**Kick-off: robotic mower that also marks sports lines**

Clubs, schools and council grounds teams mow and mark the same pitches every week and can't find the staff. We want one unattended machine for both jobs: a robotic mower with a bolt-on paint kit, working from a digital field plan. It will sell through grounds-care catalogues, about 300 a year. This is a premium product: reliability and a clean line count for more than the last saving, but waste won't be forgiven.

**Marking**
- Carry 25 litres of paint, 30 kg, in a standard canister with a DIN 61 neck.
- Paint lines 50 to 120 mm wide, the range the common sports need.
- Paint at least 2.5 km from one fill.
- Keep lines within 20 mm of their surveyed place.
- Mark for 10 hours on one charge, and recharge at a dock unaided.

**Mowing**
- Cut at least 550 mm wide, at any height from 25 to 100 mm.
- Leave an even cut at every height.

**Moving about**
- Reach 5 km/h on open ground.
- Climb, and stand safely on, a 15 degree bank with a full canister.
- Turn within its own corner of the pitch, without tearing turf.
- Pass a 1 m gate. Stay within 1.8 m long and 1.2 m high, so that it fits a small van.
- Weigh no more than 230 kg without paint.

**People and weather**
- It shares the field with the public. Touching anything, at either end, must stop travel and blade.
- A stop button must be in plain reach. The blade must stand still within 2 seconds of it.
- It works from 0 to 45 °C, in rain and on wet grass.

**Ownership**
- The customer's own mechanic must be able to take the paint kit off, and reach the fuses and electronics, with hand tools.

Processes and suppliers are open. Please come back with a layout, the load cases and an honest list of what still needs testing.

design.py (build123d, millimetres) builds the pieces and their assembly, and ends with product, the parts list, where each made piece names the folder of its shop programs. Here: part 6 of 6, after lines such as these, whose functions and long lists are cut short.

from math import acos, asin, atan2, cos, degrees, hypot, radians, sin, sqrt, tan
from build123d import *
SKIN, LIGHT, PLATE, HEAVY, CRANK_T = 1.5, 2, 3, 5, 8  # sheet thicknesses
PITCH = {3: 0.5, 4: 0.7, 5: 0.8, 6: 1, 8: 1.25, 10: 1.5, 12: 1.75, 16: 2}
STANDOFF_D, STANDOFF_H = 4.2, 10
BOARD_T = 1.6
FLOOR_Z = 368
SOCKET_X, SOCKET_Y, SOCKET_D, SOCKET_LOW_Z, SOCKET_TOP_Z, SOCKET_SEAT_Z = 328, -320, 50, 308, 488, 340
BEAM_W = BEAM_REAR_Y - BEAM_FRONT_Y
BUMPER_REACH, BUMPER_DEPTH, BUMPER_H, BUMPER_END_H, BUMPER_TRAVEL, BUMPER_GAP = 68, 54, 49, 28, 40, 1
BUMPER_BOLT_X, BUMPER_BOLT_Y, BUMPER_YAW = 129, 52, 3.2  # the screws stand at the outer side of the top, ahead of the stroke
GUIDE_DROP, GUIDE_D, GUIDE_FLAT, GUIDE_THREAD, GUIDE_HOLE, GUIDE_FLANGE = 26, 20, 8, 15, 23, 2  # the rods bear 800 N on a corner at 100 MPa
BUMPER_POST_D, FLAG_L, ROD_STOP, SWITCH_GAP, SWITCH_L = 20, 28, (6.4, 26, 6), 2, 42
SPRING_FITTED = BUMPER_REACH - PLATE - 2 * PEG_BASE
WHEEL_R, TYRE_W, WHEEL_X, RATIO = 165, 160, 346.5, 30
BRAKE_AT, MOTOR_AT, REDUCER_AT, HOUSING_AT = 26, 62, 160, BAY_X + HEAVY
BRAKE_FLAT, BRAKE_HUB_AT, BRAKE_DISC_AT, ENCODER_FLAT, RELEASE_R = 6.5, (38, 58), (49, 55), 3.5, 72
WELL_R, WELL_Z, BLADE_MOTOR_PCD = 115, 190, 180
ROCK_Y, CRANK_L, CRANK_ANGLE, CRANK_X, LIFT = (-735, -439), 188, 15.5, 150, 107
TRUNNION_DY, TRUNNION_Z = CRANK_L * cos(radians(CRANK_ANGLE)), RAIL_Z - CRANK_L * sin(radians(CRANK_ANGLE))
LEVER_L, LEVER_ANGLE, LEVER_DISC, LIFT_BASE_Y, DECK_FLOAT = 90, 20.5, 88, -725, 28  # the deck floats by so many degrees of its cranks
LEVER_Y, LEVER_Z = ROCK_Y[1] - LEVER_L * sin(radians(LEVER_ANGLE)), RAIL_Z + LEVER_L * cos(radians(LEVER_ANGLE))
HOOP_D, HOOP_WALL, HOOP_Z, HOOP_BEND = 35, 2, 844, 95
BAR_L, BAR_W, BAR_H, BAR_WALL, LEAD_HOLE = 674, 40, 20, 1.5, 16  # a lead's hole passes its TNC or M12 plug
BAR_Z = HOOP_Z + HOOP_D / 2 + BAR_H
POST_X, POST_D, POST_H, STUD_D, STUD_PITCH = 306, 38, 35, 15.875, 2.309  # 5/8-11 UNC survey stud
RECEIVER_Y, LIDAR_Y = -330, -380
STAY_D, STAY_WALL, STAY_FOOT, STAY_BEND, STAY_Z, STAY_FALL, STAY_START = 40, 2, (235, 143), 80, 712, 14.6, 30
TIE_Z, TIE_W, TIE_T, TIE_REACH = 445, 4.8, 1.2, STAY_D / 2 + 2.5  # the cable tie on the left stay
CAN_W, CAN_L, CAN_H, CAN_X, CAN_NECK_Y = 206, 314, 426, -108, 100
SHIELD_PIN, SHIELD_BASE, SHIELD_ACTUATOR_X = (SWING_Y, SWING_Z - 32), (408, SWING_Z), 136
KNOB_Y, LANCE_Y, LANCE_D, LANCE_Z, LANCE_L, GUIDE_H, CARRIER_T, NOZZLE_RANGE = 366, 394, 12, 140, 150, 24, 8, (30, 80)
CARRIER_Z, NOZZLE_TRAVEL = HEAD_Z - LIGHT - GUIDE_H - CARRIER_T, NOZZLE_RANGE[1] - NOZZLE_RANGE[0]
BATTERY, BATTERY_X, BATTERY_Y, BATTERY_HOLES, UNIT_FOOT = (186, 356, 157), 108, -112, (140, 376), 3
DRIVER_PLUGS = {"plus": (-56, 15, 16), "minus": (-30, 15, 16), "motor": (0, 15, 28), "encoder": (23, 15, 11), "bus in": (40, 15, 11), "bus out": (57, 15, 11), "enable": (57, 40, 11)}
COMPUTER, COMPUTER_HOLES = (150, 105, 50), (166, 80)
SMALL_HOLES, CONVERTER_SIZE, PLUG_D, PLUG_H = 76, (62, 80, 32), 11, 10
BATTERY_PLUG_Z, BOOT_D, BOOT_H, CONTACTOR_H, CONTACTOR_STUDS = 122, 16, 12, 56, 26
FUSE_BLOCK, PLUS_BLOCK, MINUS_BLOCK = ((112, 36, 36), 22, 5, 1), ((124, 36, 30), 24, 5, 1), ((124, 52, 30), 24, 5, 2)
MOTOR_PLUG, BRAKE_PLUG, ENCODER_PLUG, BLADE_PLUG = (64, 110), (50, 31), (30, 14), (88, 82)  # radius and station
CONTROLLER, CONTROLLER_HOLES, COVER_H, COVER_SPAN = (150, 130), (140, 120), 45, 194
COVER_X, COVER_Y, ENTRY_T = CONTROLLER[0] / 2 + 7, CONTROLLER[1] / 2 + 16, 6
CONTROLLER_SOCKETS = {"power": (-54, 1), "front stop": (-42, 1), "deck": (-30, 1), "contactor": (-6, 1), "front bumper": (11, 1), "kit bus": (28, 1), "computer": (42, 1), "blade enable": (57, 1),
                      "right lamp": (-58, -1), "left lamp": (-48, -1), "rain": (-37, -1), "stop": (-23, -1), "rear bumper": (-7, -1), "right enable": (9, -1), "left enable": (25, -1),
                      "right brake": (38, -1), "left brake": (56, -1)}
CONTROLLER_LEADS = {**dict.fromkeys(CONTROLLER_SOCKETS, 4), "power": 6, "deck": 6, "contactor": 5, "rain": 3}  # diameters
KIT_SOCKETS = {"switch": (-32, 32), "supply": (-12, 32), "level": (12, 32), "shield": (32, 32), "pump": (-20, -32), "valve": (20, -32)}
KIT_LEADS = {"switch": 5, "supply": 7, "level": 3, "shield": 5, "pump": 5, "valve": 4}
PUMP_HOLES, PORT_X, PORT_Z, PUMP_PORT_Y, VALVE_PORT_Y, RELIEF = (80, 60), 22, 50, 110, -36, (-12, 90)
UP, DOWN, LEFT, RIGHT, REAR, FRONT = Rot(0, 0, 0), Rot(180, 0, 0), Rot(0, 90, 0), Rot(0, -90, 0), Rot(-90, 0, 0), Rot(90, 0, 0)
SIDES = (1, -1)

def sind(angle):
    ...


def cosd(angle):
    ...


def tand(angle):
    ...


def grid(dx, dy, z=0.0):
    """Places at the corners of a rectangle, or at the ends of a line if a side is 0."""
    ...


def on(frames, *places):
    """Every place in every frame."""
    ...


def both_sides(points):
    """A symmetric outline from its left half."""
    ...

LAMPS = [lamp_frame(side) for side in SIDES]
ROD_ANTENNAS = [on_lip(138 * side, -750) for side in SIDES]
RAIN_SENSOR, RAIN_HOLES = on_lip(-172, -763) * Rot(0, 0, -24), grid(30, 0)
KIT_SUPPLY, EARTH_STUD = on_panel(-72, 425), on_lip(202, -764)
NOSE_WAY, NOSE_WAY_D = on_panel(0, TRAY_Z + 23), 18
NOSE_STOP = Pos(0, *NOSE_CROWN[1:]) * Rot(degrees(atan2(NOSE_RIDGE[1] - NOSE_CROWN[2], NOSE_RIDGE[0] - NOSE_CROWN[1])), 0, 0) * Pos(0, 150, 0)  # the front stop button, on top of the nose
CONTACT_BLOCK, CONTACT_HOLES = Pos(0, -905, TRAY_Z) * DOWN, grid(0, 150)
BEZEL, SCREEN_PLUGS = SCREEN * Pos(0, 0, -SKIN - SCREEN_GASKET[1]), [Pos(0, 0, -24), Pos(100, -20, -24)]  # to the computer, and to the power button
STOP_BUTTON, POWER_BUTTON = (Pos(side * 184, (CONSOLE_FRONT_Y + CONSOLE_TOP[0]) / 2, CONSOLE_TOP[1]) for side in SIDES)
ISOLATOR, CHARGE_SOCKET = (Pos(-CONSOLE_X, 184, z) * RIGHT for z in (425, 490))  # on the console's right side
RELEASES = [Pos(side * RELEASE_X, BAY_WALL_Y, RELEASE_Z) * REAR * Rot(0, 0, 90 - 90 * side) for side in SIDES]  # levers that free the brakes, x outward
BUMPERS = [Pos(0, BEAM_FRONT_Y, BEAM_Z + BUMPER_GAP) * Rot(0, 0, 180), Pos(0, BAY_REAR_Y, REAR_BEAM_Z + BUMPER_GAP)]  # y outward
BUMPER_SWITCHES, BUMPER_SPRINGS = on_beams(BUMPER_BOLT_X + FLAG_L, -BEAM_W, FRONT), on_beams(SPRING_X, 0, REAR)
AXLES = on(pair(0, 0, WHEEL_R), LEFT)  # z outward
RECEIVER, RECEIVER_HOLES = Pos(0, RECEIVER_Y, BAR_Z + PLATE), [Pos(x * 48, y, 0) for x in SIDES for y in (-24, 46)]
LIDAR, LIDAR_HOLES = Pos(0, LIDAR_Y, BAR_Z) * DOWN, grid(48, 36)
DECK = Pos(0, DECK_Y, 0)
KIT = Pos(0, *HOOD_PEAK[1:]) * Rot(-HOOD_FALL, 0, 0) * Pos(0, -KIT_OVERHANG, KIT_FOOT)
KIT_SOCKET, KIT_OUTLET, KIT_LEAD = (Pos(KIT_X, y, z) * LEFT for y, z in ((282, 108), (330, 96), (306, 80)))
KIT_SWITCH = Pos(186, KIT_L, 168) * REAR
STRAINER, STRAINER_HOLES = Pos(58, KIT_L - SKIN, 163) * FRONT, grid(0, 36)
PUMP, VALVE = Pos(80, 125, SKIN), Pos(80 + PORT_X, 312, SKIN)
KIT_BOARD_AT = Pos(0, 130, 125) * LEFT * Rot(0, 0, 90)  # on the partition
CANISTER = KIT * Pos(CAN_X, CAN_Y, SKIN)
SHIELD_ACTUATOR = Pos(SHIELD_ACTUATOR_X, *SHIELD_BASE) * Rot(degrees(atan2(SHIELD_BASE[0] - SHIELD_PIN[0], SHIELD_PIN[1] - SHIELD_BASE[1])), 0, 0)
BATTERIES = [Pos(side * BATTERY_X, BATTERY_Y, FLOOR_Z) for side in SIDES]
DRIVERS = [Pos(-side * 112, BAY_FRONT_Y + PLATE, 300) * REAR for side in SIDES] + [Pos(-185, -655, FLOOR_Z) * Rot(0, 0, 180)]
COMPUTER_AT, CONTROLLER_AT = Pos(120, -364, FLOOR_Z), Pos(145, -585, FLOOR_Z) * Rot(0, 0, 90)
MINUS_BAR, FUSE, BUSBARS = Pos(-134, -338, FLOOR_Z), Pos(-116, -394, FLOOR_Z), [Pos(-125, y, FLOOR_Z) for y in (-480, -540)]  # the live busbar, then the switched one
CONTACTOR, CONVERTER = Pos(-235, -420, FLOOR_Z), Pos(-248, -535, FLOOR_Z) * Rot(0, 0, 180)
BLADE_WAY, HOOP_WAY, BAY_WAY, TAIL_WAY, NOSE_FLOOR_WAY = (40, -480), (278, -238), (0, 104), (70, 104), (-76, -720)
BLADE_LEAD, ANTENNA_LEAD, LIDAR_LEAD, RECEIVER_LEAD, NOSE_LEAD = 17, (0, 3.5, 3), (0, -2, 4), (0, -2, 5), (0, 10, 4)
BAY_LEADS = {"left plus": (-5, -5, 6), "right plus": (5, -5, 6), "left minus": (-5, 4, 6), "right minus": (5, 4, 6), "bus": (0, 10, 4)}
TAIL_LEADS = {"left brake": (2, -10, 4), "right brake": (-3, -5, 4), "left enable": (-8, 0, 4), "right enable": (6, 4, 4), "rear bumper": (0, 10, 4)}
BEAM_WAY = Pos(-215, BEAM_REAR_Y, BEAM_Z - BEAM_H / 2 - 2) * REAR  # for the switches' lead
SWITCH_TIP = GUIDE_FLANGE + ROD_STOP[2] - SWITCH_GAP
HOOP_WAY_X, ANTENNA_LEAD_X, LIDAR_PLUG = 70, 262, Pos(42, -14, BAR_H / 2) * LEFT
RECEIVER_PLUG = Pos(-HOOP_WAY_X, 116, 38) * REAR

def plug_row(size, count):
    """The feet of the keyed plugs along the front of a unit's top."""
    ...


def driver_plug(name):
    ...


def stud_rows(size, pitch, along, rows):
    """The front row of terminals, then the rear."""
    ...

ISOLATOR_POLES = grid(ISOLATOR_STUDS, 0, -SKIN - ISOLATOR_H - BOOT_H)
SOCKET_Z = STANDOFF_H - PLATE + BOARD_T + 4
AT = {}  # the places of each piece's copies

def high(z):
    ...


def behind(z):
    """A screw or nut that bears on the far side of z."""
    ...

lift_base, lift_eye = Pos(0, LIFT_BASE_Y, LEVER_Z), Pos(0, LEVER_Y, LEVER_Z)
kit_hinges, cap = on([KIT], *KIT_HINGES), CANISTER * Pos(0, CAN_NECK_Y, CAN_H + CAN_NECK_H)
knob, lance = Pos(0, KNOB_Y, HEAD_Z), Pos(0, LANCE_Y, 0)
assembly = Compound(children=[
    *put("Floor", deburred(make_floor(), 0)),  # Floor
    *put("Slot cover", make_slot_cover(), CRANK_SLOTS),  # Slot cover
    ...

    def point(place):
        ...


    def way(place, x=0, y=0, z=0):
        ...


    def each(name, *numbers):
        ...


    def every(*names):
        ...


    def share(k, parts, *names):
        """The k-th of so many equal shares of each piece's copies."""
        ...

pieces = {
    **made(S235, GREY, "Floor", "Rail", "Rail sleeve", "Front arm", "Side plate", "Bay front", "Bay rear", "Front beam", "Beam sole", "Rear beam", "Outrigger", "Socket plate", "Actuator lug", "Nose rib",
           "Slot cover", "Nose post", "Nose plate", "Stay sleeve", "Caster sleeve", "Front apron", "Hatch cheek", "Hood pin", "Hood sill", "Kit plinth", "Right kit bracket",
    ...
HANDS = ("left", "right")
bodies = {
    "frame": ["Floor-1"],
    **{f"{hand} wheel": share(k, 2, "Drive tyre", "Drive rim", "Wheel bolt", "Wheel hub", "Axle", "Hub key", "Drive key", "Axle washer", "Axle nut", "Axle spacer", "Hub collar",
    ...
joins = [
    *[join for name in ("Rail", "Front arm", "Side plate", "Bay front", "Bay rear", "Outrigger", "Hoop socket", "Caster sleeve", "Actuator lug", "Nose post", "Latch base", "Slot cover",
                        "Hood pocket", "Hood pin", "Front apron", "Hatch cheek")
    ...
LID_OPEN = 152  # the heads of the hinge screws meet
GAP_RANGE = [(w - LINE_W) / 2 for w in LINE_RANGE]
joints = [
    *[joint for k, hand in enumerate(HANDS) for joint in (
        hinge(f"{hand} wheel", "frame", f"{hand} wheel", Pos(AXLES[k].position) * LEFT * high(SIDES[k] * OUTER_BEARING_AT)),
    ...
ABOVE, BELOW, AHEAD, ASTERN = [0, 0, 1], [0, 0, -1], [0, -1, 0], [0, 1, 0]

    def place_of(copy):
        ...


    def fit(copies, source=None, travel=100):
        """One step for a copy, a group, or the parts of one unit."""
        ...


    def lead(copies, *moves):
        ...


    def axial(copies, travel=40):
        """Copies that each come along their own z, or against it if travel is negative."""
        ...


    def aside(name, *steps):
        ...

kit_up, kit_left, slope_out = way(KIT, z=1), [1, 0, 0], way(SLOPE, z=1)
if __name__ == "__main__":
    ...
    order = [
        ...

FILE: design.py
        *[step for k, copy in enumerate(every("Kit bracket", "Right kit bracket"))
          for step in (*aside(f"kit bracket {k + 1}", fit(copy), axial(share(k, 2, "Bracket nut"), 20)), *fit(f"@kit bracket {k + 1}", AHEAD, 200))],
        *axial("Clamp screw", 25), *[step for copy in each("Bracket screw") for step in lead(copy, way(place_of(copy), z=25), way(KIT, z=260))],
        *fit("@kit lid", kit_up, 300), *axial(share(2, 3, "Hinge screw"), 15),
        *aside("canister", fit("Canister-1"), axial("Canister cap", 460)), *fit("@canister", kit_up, 500),
        # The front half of the hood goes on last, and so comes off first: two latches, lift, and draw it forward
        *aside("front hood", fit("Hood front-1"), *[fit(copy, way(place_of(copy), x=1)) for copy in share(0, 2, "Latch keeper")]), *lead("@front hood", (0, 0, 180), (0, -700, 0)),
        *[step for copy in each("Hood latch") for step in fit(copy, way(place_of(copy), x=1), 60)], *axial("Latch screw", 45), *axial("Latch nut", 15),
    ]

    def cable(d, finish, *corners, body="frame", bend=None):
        """Points and directions along straight runs between corners, which are rounded. A corner may be a place, whose z is the way that the cable leaves it."""
        r = bend or 3.3 * d
        stub = lambda place: [place.position, (place * high(r + 2)).position]
        ends = [stub(c) if isinstance(c, Location) else [Vector(c)] for c in (corners[0], corners[-1])]
        points = [*ends[0], *map(Vector, corners[1:-1]), *ends[1][::-1]]
        runs = [b - a for a, b in zip(points, points[1:])]
        wanted = [0, *[r * tand(a.get_angle(b) / 2) for a, b in zip(runs, runs[1:])], 0]
        room = [min(1, run.length / (a + b + 1e-6)) for run, a, b in zip(runs, wanted, wanted[1:])]
        through = [(points[0], runs[0])]
        for k, corner in enumerate(points[1:-1], 1):
            back = wanted[k] * min(room[k - 1], room[k])
            through += [(corner + run.normalized() * back * sign, run) for run, sign in ((runs[k - 1], -1), (runs[k], 1))]
        through.append((points[-1], runs[-1]))
        through = [a for a, b in zip(through, through[1:]) if (a[0] - b[0]).length > 0.5] + through[-1:]
        return {"d": d, "finish": finish, "through": [[body, [round(v, 2) for v in p], [round(v, 4) for v in run.normalized()]] for p, run in through]}

    def onto(lead, *places):
        """Carries a cable on in a free loop through places on a moving body: (body, place), with z along the cable."""
        return {**lead, "through": lead["through"] + [[body, point(place), way(place, z=1)] for body, place in places]}

    def at_level(place, z):
        return *tuple(place.position)[:2], z

    def over(d, finish, start, end, z, *via):
        """Up from one terminal, along at a level, and down onto another."""
        return cable(d, finish, start.position, at_level(start, z), *[(*p, z) for p in via], at_level(end, z), end.position)

    def socket(name):
        x, edge = CONTROLLER_SOCKETS[name]
        return CONTROLLER_AT * Pos(x, edge * CONTROLLER[1] / 2, SOCKET_Z) * (REAR if edge > 0 else FRONT)

    def from_controller(name, z, *onward):
        """Straight out through the cable entry, and up to a level."""
        d = CONTROLLER_LEADS[name]
        corner = socket(name) * high(COVER_Y - CONTROLLER[1] / 2 + 3.3 * d)
        return cable(d, SHEATH, socket(name).position, corner.position, at_level(corner, z), *onward)

    def astern(name, lane, *onward):
        """From the controller along the left of the batteries."""
        x, y, z = socket(name).position
        near_x, lane_x = x + 30 + 5 * lane, BATTERY_X + 106 + 5 * lane
        return cable(CONTROLLER_LEADS[name], SHEATH, (x, y, z), (near_x, y, z), (near_x, -480, z), (lane_x, -420, z), (lane_x, 76 + 5 * lane, z + 10), *onward)

    def through(way, lead, *levels):
        """Straight through a lead's hole in a floor grommet."""
        return [(way[0] + lead[0], way[1] + lead[1], z) for z in levels]

    def to_bay(name, z, *onward):
        """Astern, and down through the tail grommet to a level."""
        return astern(name, list(TAIL_LEADS).index(name), *through(TAIL_WAY, TAIL_LEADS[name], FLOOR_Z + 23, z), *onward)

    def between_packs(x, z):
        """Along the gap between the batteries, from front to rear."""
        return (x, BATTERY_Y - 220, z), (x, BATTERY_Y + 185, z)

    def up(stud, z):
        return stud.position, at_level(stud, z)

    def down(stud, z):
        return up(stud, z)[::-1]

    def pole(plug, side):
        """One of two cores in a plug."""
        return plug * Pos(2.5 * side, 0, 0)

    def to_wheel_driver(finish, name, z, turn_y, plug, *start, sag=0):
        """Between the batteries, down through the floor and forward to a stud."""
        (x, _, level), (lane, _, d) = plug.position, BAY_LEADS[name]
        return cable(d, finish, *start, between_packs(lane, z)[0], *through(BAY_WAY, BAY_LEADS[name], z, level + sag), (x, turn_y, level + sag), (x, 20, level), plug.position)

    def bumper_link(frame):
        """Joins both channels of a bumper's two switches in series, inside the beam and over the rods."""
        x, y = BUMPER_BOLT_X + FLAG_L - 2.5, SWITCH_L - SWITCH_TIP - BEAM_W
        return cable(4, SHEATH, *[(frame * Pos(p)).position for p in both_sides([(x - 16, y + 16, 16 - GUIDE_DROP), (x, y + 16, -GUIDE_DROP), (x, y, -GUIDE_DROP)][::-1])])

    def down_the_hoop(lead, side, plug, z, first, *start):
        """From its hole in the hoop, round the bend from the angle first, down the leg, under the floor and up to the computer."""
        _, dy, d = lead
        x, y, (way_x, way_y) = side * SOCKET_X, SOCKET_Y + dy, HOOP_WAY
        in_bend = lambda a: Vector(x - side * HOOP_BEND * (1 - sind(a)), y, HOOP_Z - HOOP_BEND * (1 - cosd(a)))
        return cable(d, SHEATH, *start, *[in_bend(a) for a in range(first, 91, 15)], (x, y, 280), (side * way_x, way_y + dy, 280), (side * way_x, way_y + dy, 400),
                     (side * 232, way_y - 30 + dy, z - 40), (side * 222, -366 + dy, z), *down(plug, z))

    def in_kit(d, finish, *corners, **more):
        return cable(d, finish, *[KIT * c if isinstance(c, Location) else (KIT * Pos(c)).position for c in corners], **more)

    SHEATH, RED, HOSE = "black rubber", "#b3261e rubber", "#d9d9d6 plastic"
    tips = lambda frame, feet, h: on([frame], *on(feet, high(h)))
    left_driver, right_driver, blade_driver = ({name: frame * driver_plug(name) * high(PLUG_H) for name in DRIVER_PLUGS} for frame in DRIVERS)
    computer, converter = tips(COMPUTER_AT, plug_row(COMPUTER, 10), PLUG_H), tips(CONVERTER, plug_row(CONVERTER_SIZE, 3), PLUG_H)
    fuse, minus = tips(FUSE, stud_rows(*FUSE_BLOCK), BOOT_H), tips(MINUS_BAR, stud_rows(*MINUS_BLOCK), BOOT_H)
    live, switched = (tips(frame, stud_rows(*PLUS_BLOCK), BOOT_H) for frame in BUSBARS)
    contactor, isolator = tips(CONTACTOR, grid(CONTACTOR_STUDS, 0, CONTACTOR_H), BOOT_H), on([ISOLATOR], *on(ISOLATOR_POLES, DOWN))
    charger, kit_supply, switch_tails = CHARGE_SOCKET * behind(-16), KIT_SUPPLY * behind(-16), on(BUMPER_SWITCHES, behind(SWITCH_TIP - SWITCH_L))
    left_pack, right_pack = ([frame * Pos(x, -BATTERY[1] / 2 - 10, BATTERY_PLUG_Z + z) * FRONT for x, z in ((-22, 7), (-6, 7), (6, 7), (22, -7))] for frame in BATTERIES)  # plus, bus in, bus out, minus
    kit_socket = {name: KIT_BOARD_AT * Pos(x, y, STANDOFF_H - SKIN + BOARD_T + 7) for name, (x, y) in KIT_SOCKETS.items()}
    upright = lambda k, plug: AXLES[k] * Pos(-plug[0], 0, plug[1]) * RIGHT
    screen_plugs = on([BEZEL], *on(SCREEN_PLUGS, behind(-PLUG_H)))
    cap_at, (strainer_x, strainer_y, _) = KIT.inverse() * cap, (STRAINER * high(18)).position
    strainer_low, strainer_top = STRAINER * Pos(0, -30, 18) * FRONT, STRAINER * Pos(0, 160, 18) * REAR
    from_kit_board = lambda name, *onward: in_kit(KIT_LEADS[name], SHEATH, kit_socket[name].position, (kit_socket[name] * high(16 + 3.3 * KIT_LEADS[name])).position, *onward)
    tied_x, tied_y = STAY_FOOT[0] + TIE_REACH, STAY_FOOT[1]
    down_the_stay = cable(5, SHEATH, KIT * KIT_LEAD * high(19), (285, 90, 605), (tied_x, tied_y, TIE_Z + 45), (tied_x, tied_y, TIE_Z - 25), (276, 140, 365), (259, 150, 295), (259, 200, 215), (215, 262, 185))
    HOSE_ARCH = [((296, 136, 642), (0.2, 1, -0.45)), ((226, 292, 510), (-0.62, 0.5, -0.62))]
    suction, overflow = (cap_at * Pos(30, y, 21) * LEFT for y in (13, -13))

    # Rails
    #   48 V: two packs in parallel, 84 Ah. Main fuse 125 A, the keyed isolator on the console, then the live busbar, the contactor and the switched busbar, all in 25 mm2.
    #   Pack side of the fuse holder: charging socket and docking contacts, each behind its diode and a 30 A fuse. They reach nothing but the packs while the isolator is open.
    #   Live busbar: converter (fuse 7.5 A) and contactor. The packs charge with the contactor open and the drivers dead.
    #   Switched busbar: blade driver (60 A, 16 mm2; 36 A, 71 A peak), two wheel drivers (40 A, 10 mm2; 18 A, 46 A peak), kit outlet (5 A). The controller holds the sum to 125 A.
    #   With the isolator's key out both busbars are dead, on the dock or the charger too. In daily use the power button, through the screen, wakes and rests the computer and the controller.
    #   24 V, 6 A, from the converter: controller board, brakes, contactor coil, deck actuator, lamps and bumper switches.
    #   12 V, 4.5 A, from the converter: computer, which feeds the screen, the receiver and the LiDAR. 3.3 V is made on each board.
    # Drives
    #   Wheel motors and encoders: the two drivers in the motor bay. Blade motor: the third driver. All three take their orders by CAN.
    #   Brakes, contactor and lamps: switched outputs of the controller board. Deck actuator: its reversing relays; the potentiometer comes back in the same cable.
    #   Pump, paint valve, level sensor and shield actuator: the kit board, behind the key switch.
    # Stop circuit
    #   The two stop buttons are joined in series on the controller board. They and each bumper have two channels. A bumper's two self-testing switches are in series in both, and each channel holds in a force-guided relay of its own
    #   on the controller board; a cut or shorted lead or 2 mm of travel at either rod drops them.
    #   Channel 1, through the buttons and the first relay of both bumpers, feeds the brakes and the deck relays. Zener clamps let their coils drop within 30 ms.
    #   It also charges a timer that holds the contactor 3 s longer, so that the blade brakes into the packs (2.4 kJ in 1.7 s) before the drivers lose their supply.
    #   Channel 2 goes to each driver's enable plug by a lead of its own. Either button opens the wheels' enable, the front bumper their forward input, the rear bumper their reverse input,
    #   and any of the four stops the blade.
    #   To back off, the processor closes a fifth relay across the bumpers' contacts in channel 1, which a capacitor limits to about 3 s. The buttons, the blade's stop
    #   and the bar on driving further into the obstacle are not bridged.
    #   The processor reads both channels. At each start it drops the relays, and does not go on unless their break contacts have all closed and the contactor has opened.
    # Limits that the controller keeps
    #   Astern, where the spray head leads the bumper, 0.15 m/s at 12 N m a wheel (145 N) with the blade stopped. Acceleration 1 m/s2 at most. Blade 2800 rpm at most.
    cables = [
        # 48 V: packs, fuse, isolator, busbars and contactor
        cable(9, RED, right_pack[0], *down(fuse[0], 497)),
        cable(9, RED, left_pack[0], *down(fuse[1], 497)),
        cable(9, SHEATH, right_pack[3].position, *down(minus[4], 483)),
        cable(9, SHEATH, left_pack[3], (-50, -380, 483), *down(minus[3], 483)),
        cable(9, RED, *up(fuse[4], 456), *between_packs(-7, 456)[:1], (-7, 130, 456), (-60, 180, 439), isolator[1].position),
        cable(9, RED, *up(live[4], 468), (7, -370, 468), (7, 150, 468), (-40, 184, 411), isolator[0].position),
        over(9, RED, live[0], contactor[1], 468),
        over(9, RED, contactor[0], switched[0], 468),
        # drivers
        over(7.5, RED, switched[2], blade_driver["plus"], 450),
        over(7.5, SHEATH, minus[1], blade_driver["minus"], 452, (-149, -380), (-149, -420), (-137, -460), (-137, -585)),
        to_wheel_driver(RED, "left plus", 408, 60, left_driver["plus"], *up(switched[4], 432), (-58, -515, 432), (-58, -400, 420)),
        to_wheel_driver(RED, "right plus", 418, 70, right_driver["plus"], *up(switched[3], 442), (-46, -505, 442), (-46, -400, 430)),
        to_wheel_driver(SHEATH, "left minus", 432, 86, left_driver["minus"], *up(minus[9], 432), sag=12),
        to_wheel_driver(SHEATH, "right minus", 443, 78, right_driver["minus"], *up(minus[8], 443)),
        # converter, kit outlet, docking contacts and charger
        over(3.5, RED, live[1], pole(converter[0], -1), 426, (-162, -512)),
        over(3.5, SHEATH, minus[0], pole(converter[0], 1), 426, (-199, -390), (-199, -462)),
        cable(3.5, RED, *up(switched[1], 500), (-95, -690, 490), pole(kit_supply, 1)),
        cable(3.5, SHEATH, *up(minus[5], 506), (-190, -560, 506), (-105, -700, 490), pole(kit_supply, -1)),
        *[cable(4.5, finish, pole(CONTACT_BLOCK, side).position, at_level(pole(CONTACT_BLOCK, side), NOSE_WAY.position.Z), (2.5 * side, -700, NOSE_WAY.position.Z), via, *down(stud, z))
          for finish, side, via, stud, z in ((RED, 1, (-10, -600, 503), fuse[2], 503), (SHEATH, -1, (-60, -600, 512), minus[6], 512))],
        cable(4.5, RED, *up(fuse[3], 522), (-7, -375, 522), (-7, 85, 490), (-140, 150, 494), pole(charger, 1)),
        cable(4.5, SHEATH, *up(minus[7], 470), (-100, -313, 470), (-7, -313, 470), (-7, 80, 478), (-140, 135, 478), pole(charger, -1)),
        # 24 V and 12 V
        from_controller("power", 468, (-60, -660, 468), (-235, -665, 450), (-260, -640, 438), *down(converter[2], 438)),
        cable(5, SHEATH, *up(converter[1], 470), (-190, -500, 530), (-100, -470, 530), *down(computer[0], 530)),
        from_controller("deck", 468, (10, -530, 468), (-50, -530, 468), (-50, -530, LEVER_Z - 8), (-50, LIFT_BASE_Y + 165, LEVER_Z - 8)),
        from_controller("contactor", 524, (-120, -440, 524), (-235, -470.5, 490), CONTACTOR * Pos(0, -32, 24) * FRONT),
        from_controller("left lamp", 430, (177, -690, 450), LAMPS[0] * behind(-SKIN - 9)),
        from_controller("right lamp", 450, (170, -645, 500), (-177, -690, 500), LAMPS[1] * behind(-SKIN - 9)),
        from_controller("rain", 460, (170, -625, 510), (-150, -725, 505), RAIN_SENSOR * DOWN),
        # stop circuit and brakes
        astern("stop", 5, (150, 106, 420), (150, 139, 470), at_level(STOP_BUTTON, 520), STOP_BUTTON * behind(-40)),
        from_controller("front stop", 490, (40, -700, 490), (0, -735, 490), (0, -772, 488), (0, -800, 488), NOSE_STOP * behind(-40)),
        from_controller("blade enable", 494, (-120, -590, 494), (-200, -647.5, 480), *down(blade_driver["enable"], 470)),
        to_bay("left enable", 300, (-55, 84, 300), (-55, 30, 300), left_driver["enable"]),
        to_bay("right enable", 300, (150, 84, 300), (169, 30, 307), right_driver["enable"]),
        from_controller("front bumper", 484, (66, -600, 484), (66, -700, 476), *through(NOSE_FLOOR_WAY, NOSE_LEAD, 476, 324), (-110, -770, 324), (-206, -790, 345),
                        (-228, -850, 340), *[(BEAM_WAY * high(z)).position for z in (35, -51)], pole(switch_tails[0], 1)),
        to_bay("rear bumper", 224, (194, 150, 224), (194, 177, 253), pole(switch_tails[2], 1)),
        *[bumper_link(frame) for frame in BUMPERS],
        *[to_bay(f"{hand} brake", 250, *down(upright(k, BRAKE_PLUG), 250)) for k, hand in enumerate(HANDS)],
        *[cable(5, SHEATH, (side * (BRAKE_AT + 14), 0, WHEEL_R + RELEASE_R), (side * 84, 0, WHEEL_R + RELEASE_R), (side * 90, 75, 285), handle * behind(-22))
          for side, handle in zip(SIDES, RELEASES)],  # Bowden cables
        # motors and encoders
        *[cable(d, SHEATH, plug.position, (plug.position.X, y, plug.position.Z), *down(end, z)) for d, plug, end, y, z in (
            (12, left_driver["motor"], upright(0, MOTOR_PLUG), 32, 275), (12, right_driver["motor"], upright(1, MOTOR_PLUG), 62, 275),
            (4, left_driver["encoder"], upright(0, ENCODER_PLUG), 4, 215), (4, right_driver["encoder"], upright(1, ENCODER_PLUG), 4, 240))],
        onto(cable(BLADE_LEAD, SHEATH, *up(blade_driver["motor"], 482), (*BLADE_WAY, 482), (*BLADE_WAY, 312), (BLADE_WAY[0] + 20, BLADE_WAY[1] + 60, 312)),
             ("frame", Pos(112, -255, 312) * REAR), ("frame", Pos(56, -197, 292) * RIGHT), ("deck", Pos(0, -255, WELL_Z + BLADE_PLUG[1]) * FRONT),
             ("deck", DECK * Pos(0, BLADE_PLUG[0], WELL_Z + BLADE_PLUG[1]) * FRONT)),
        # CAN: kit outlet, controller, computer, packs, blade driver, wheel drivers
        from_controller("kit bus", 458, (75, -585, 458), (75, -700, 462), (-45, -728, 462), kit_supply * Pos(0, 6, 0)),
        from_controller("computer", 456, (75, -530, 456), *down(computer[1], 456)),
        cable(4, SHEATH, *up(computer[5], 514), (116, -345, 514), left_pack[2]),
        cable(4, SHEATH, left_pack[1], (90, -316, 514), (40, -320, 508), (-70, -320, 508), right_pack[2]),
        cable(4, SHEATH, right_pack[1], (-130, -380, 520), (-200, -460, 520), *down(blade_driver["bus in"], 515)),
        cable(4, SHEATH, *up(blade_driver["bus out"], 466), (-205, -585, 526), (0, -380, 536), *through(BAY_WAY, BAY_LEADS["bus"], 498, 318), (-55, 50, 318), left_driver["bus out"]),
        cable(4, SHEATH, left_driver["bus in"], (-40, 8, 354), (120, 8, 354), right_driver["bus in"]),
        # computer to screen, antennas and sensors; inside the hoop the leads lie in a woven sleeve, which is not drawn
        cable(5, SHEATH, *up(computer[2], 520), between_packs(9, 520)[0], (9, 110, 490), screen_plugs[0]),
        cable(4, SHEATH, POWER_BUTTON * behind(-26), at_level(POWER_BUTTON, 530), screen_plugs[1]),
        *[cable(3, SHEATH, rod * behind(-11), (rod.position.X, -700, z), *down(plug, z)) for rod, plug, z in zip(ROD_ANTENNAS, (computer[7], computer[6]), (486, 520))],
        *[down_the_hoop(ANTENNA_LEAD, side, plug, z, 30, (side * ANTENNA_LEAD_X, SOCKET_Y, BAR_Z + POST_H - 16), (side * ANTENNA_LEAD_X, SOCKET_Y, HOOP_Z - 4))
          for side, plug, z in zip(SIDES, (computer[8], computer[3]), (470, 540))],
        down_the_hoop(LIDAR_LEAD, 1, computer[9], 462, 0, (LIDAR * LIDAR_PLUG).position, (HOOP_WAY_X, LIDAR_Y + 14, BAR_Z - BAR_H / 2), (HOOP_WAY_X, LIDAR_Y + 14, HOOP_Z), (HOOP_WAY_X, SOCKET_Y, HOOP_Z)),
        down_the_hoop(RECEIVER_LEAD, -1, computer[4], 546, 0, RECEIVER * RECEIVER_PLUG, (-HOOP_WAY_X, RECEIVER_Y + 134.5, HOOP_Z), (-HOOP_WAY_X, SOCKET_Y - 4, HOOP_Z)),
        # kit: its cable runs round the outside to the socket under the nose
        cable(13, SHEATH, (KIT * KIT_SOCKET * high(66)).position, (440, 36, 656), (440, -110, 636), (345, -205, 615), (280, -292, 601), (43, -300, 602), (-130, -300, 614), (-270, -318, 616),
              (-300, -430, 520), (-285, -640, 515), (-250, -770, 508), (-170, -868, 478), (KIT_SUPPLY * high(90)).position, (KIT_SUPPLY * high(42)).position, bend=62),
        from_kit_board("supply", (150, 200, 150), KIT_SOCKET * behind(-16)),
        from_kit_board("switch", (120, 98, 175), (186, 200, 175), KIT_SWITCH * behind(-30)),
        from_kit_board("level", (60, 200, 180), (70, 320, 180), (STRAINER * Pos(0, 0, 28)).position),
        from_kit_board("pump", (52, 70, 100), (80, 24, 90), PUMP * Pos(0, -75, PORT_Z) * FRONT),
        from_kit_board("valve", (60, 175, 112), (102, 250, 130), VALVE * Pos(0, 9, PORT_Z + 54)),
        from_kit_board("shield", (100, 210, 135), (175, 250, 80), KIT_LEAD * behind(-9)),
        onto(down_the_stay, ("swing", Pos(176, 345, 142) * REAR), ("shield actuator", SHIELD_ACTUATOR * Pos(0, -28, 15) * REAR)),
        # paint: canister, strainer, pump, valve, nozzle, and back from the relief port
        in_kit(12, HOSE, suction.position, (strainer_x, strainer_y, suction.position.Z), strainer_top.position, bend=125),
        in_kit(12, HOSE, strainer_low.position, (strainer_x, strainer_y, SKIN + PORT_Z), (PUMP * Pos(-PORT_X, PUMP_PORT_Y, PORT_Z)).position),
        in_kit(12, HOSE, (PUMP * Pos(PORT_X, PUMP_PORT_Y, PORT_Z)).position, (VALVE * Pos(0, VALVE_PORT_Y, PORT_Z)).position),
        in_kit(8, HOSE, (VALVE * Pos(0, *RELIEF)).position, (VALVE * Pos(0, RELIEF[0], 135)).position, (30, 318, 175), (30, 318, 300), (30, overflow.position.Y, overflow.position.Z), overflow.position, bend=70),
        in_kit(12, HOSE, (VALVE * Pos(26, 0, PORT_Z)).position, (VALVE * Pos(44, 0, PORT_Z)).position, (KIT_OUTLET * high(-28)).position, (KIT_OUTLET * high(-9)).position),

        onto(in_kit(12, HOSE, (KIT_OUTLET * high(19)).position, (KIT_OUTLET * high(24)).position), *[("frame", Location(Plane(p, z_dir=run))) for p, run in HOSE_ARCH],
             ("nozzle", lance * behind(LANCE_Z + LANCE_L))),
    ]

    product = {
        "name": "Autonomous sports field line marker and robotic mower",
        "yearly": 300,
        "pieces": pieces,
        "bodies": bodies,
        "joins": joins,
        "joints": joints,
        "loops": [
            {"between": ["front rockshaft", "deck"], "at": [0, ROCK_Y[0] + TRUNNION_DY, TRUNNION_Z], "axis": [1, 0, 0]},
            {"between": ["deck actuator rod", "rear rockshaft"], "at": point(lift_eye), "axis": [1, 0, 0]},
            {"between": ["shield actuator rod", "frame"], "at": [SHIELD_ACTUATOR_X, *SHIELD_PIN], "axis": [1, 0, 0]},
        ],
        "couples": [
            *[{"follows": f"{hand} rotor", "drive": f"{hand} wheel", "ratio": RATIO, "between": [f"Reducer input-{k + 1}", f"Reducer output-{k + 1}"], "unit": True} for k, hand in enumerate(HANDS)],
            {"follows": "nozzle height", "drive": "height knob", "ratio": -PITCH[8] / 360, "between": ["Nozzle carrier-1", "Height knob-1"]},
        ],
        "stops": [
            *[{"joint": f"{end} bumper", "at": at, "between": meeting} for n, end in ((1, "front"), (3, "rear"))
              for at, meeting in ((0, [f"Rod stop-{n}", f"Guide bush-{n + 4}"]), (BUMPER_TRAVEL, [f"Bumper post-{n}", f"Guide bush-{n}"]))],
            *[{"joint": f"{hand} disc gap", "at": at, "between": meeting} for k, hand in enumerate(HANDS)
              for at, meeting in zip(GAP_RANGE, ([f"Disc arm-{k + 1}", f"Stop pin-{2 - k}"], [f"Disc clamp-{k + 1}", f"Swing arm-{k + 1}"]))],
            {"joint": "nozzle height", "at": 0, "between": ["Nozzle carrier-1", "Lance guide-1"]},
            {"joint": "nozzle height", "at": -NOZZLE_TRAVEL, "between": ["Nozzle carrier-1", "Knob stop nut-1"]},
            {"joint": "screen lid", "at": 0, "between": ["Screen lid-1", "Lid catch-1"]},
            {"joint": "screen lid", "at": LID_OPEN, "between": ["Hinge screw-1", "Hinge base screw-1"]},
            {"joint": "kit lid", "at": LID_OPEN, "between": ["Hinge screw-5", "Hinge screw-9"]},
            {"joint": "kit lid", "at": 0, "between": ["Kit lid-1", "Kit box-1"]},
        ],
        "bends": [[copy, f"Bumper-{k // 2 + 1}"] for k, copy in enumerate(each("Bumper buffer"))],
        "springs": [{"copy": copy, "from": ["frame", point(place)], "to": [("front bumper", "rear bumper")[k // 2], point(place * high(SPRING_FITTED))]}
                    for k, (copy, place) in enumerate(zip(each("Bumper spring"), AT["Bumper spring"]))],
        "drives": [
            *[{"joint": f"{hand} wheel", "by": [f"Wheel motor stator-{k + 1}", f"Wheel motor rotor-{k + 1}"], "rated": 68, "peak": 170, "speed": 579, "brake": True} for k, hand in enumerate(HANDS)],
            {"joint": "blade", "by": ["Blade motor stator-1", "Blade motor rotor-1"], "rated": 5, "peak": 10, "speed": 16800},
            {"joint": "deck lift", "by": ["Deck actuator-1", "Deck actuator rod-1"], "rated": 2500, "peak": 3000, "speed": 8, "brake": True},
            {"joint": "shield lift", "by": ["Shield actuator-1", "Shield actuator rod-1"], "rated": 300, "peak": 360, "speed": 8, "brake": True},
        ],
        "rolls": {"along": [0, -1, 0], "wheels": [[f"{hand} {wheel}", f"{tyre}-{k + 1}"] for wheel, tyre in (("wheel", "Drive tyre"), ("caster", "Caster tyre")) for k, hand in enumerate(HANDS)]},
        "tools": [{"on": "Canister-1", "at": point(CANISTER * high(CAN_H / 2)), "payload_kg": 30}],
        "carries": [{"on": ["Kit box-1"], "newtons": 350}],
        "cables": cables,
        "order": order,
        "show": [
            {"move": {"deck lift": 45, "shield lift": 16, "blade": -720}, "seconds": 1.2},
            {"move": {"roll": 500, "blade": -2520}, "seconds": 1.5, "steady": True},
            {"move": {"deck lift": 0, "shield lift": 0, "left swivel": 25, "right swivel": 25}, "seconds": 1.2},
            {"move": {"left swivel": 0, "right swivel": 0}, "seconds": 0.5},
            {"move": {"roll": 1200, "left disc": 570, "right disc": -570}, "seconds": 2, "steady": True},
        ],
        "spec": {"size": [853, 1515, 1051], "grams": 187000, "volts": 48, "watts": 340, "run_hours": 10, "use": "vehicle, outdoor, wet", "celsius": [0, 45], "rpm": 2800,
                 "flows": [{"of": "water", "bar": 3, "in": [0, LANCE_Y, LANCE_Z + LANCE_L - 2], "out": [0, LANCE_Y, NOZZLE_RANGE[1] + 2], "bore": 1.5}]},
    }
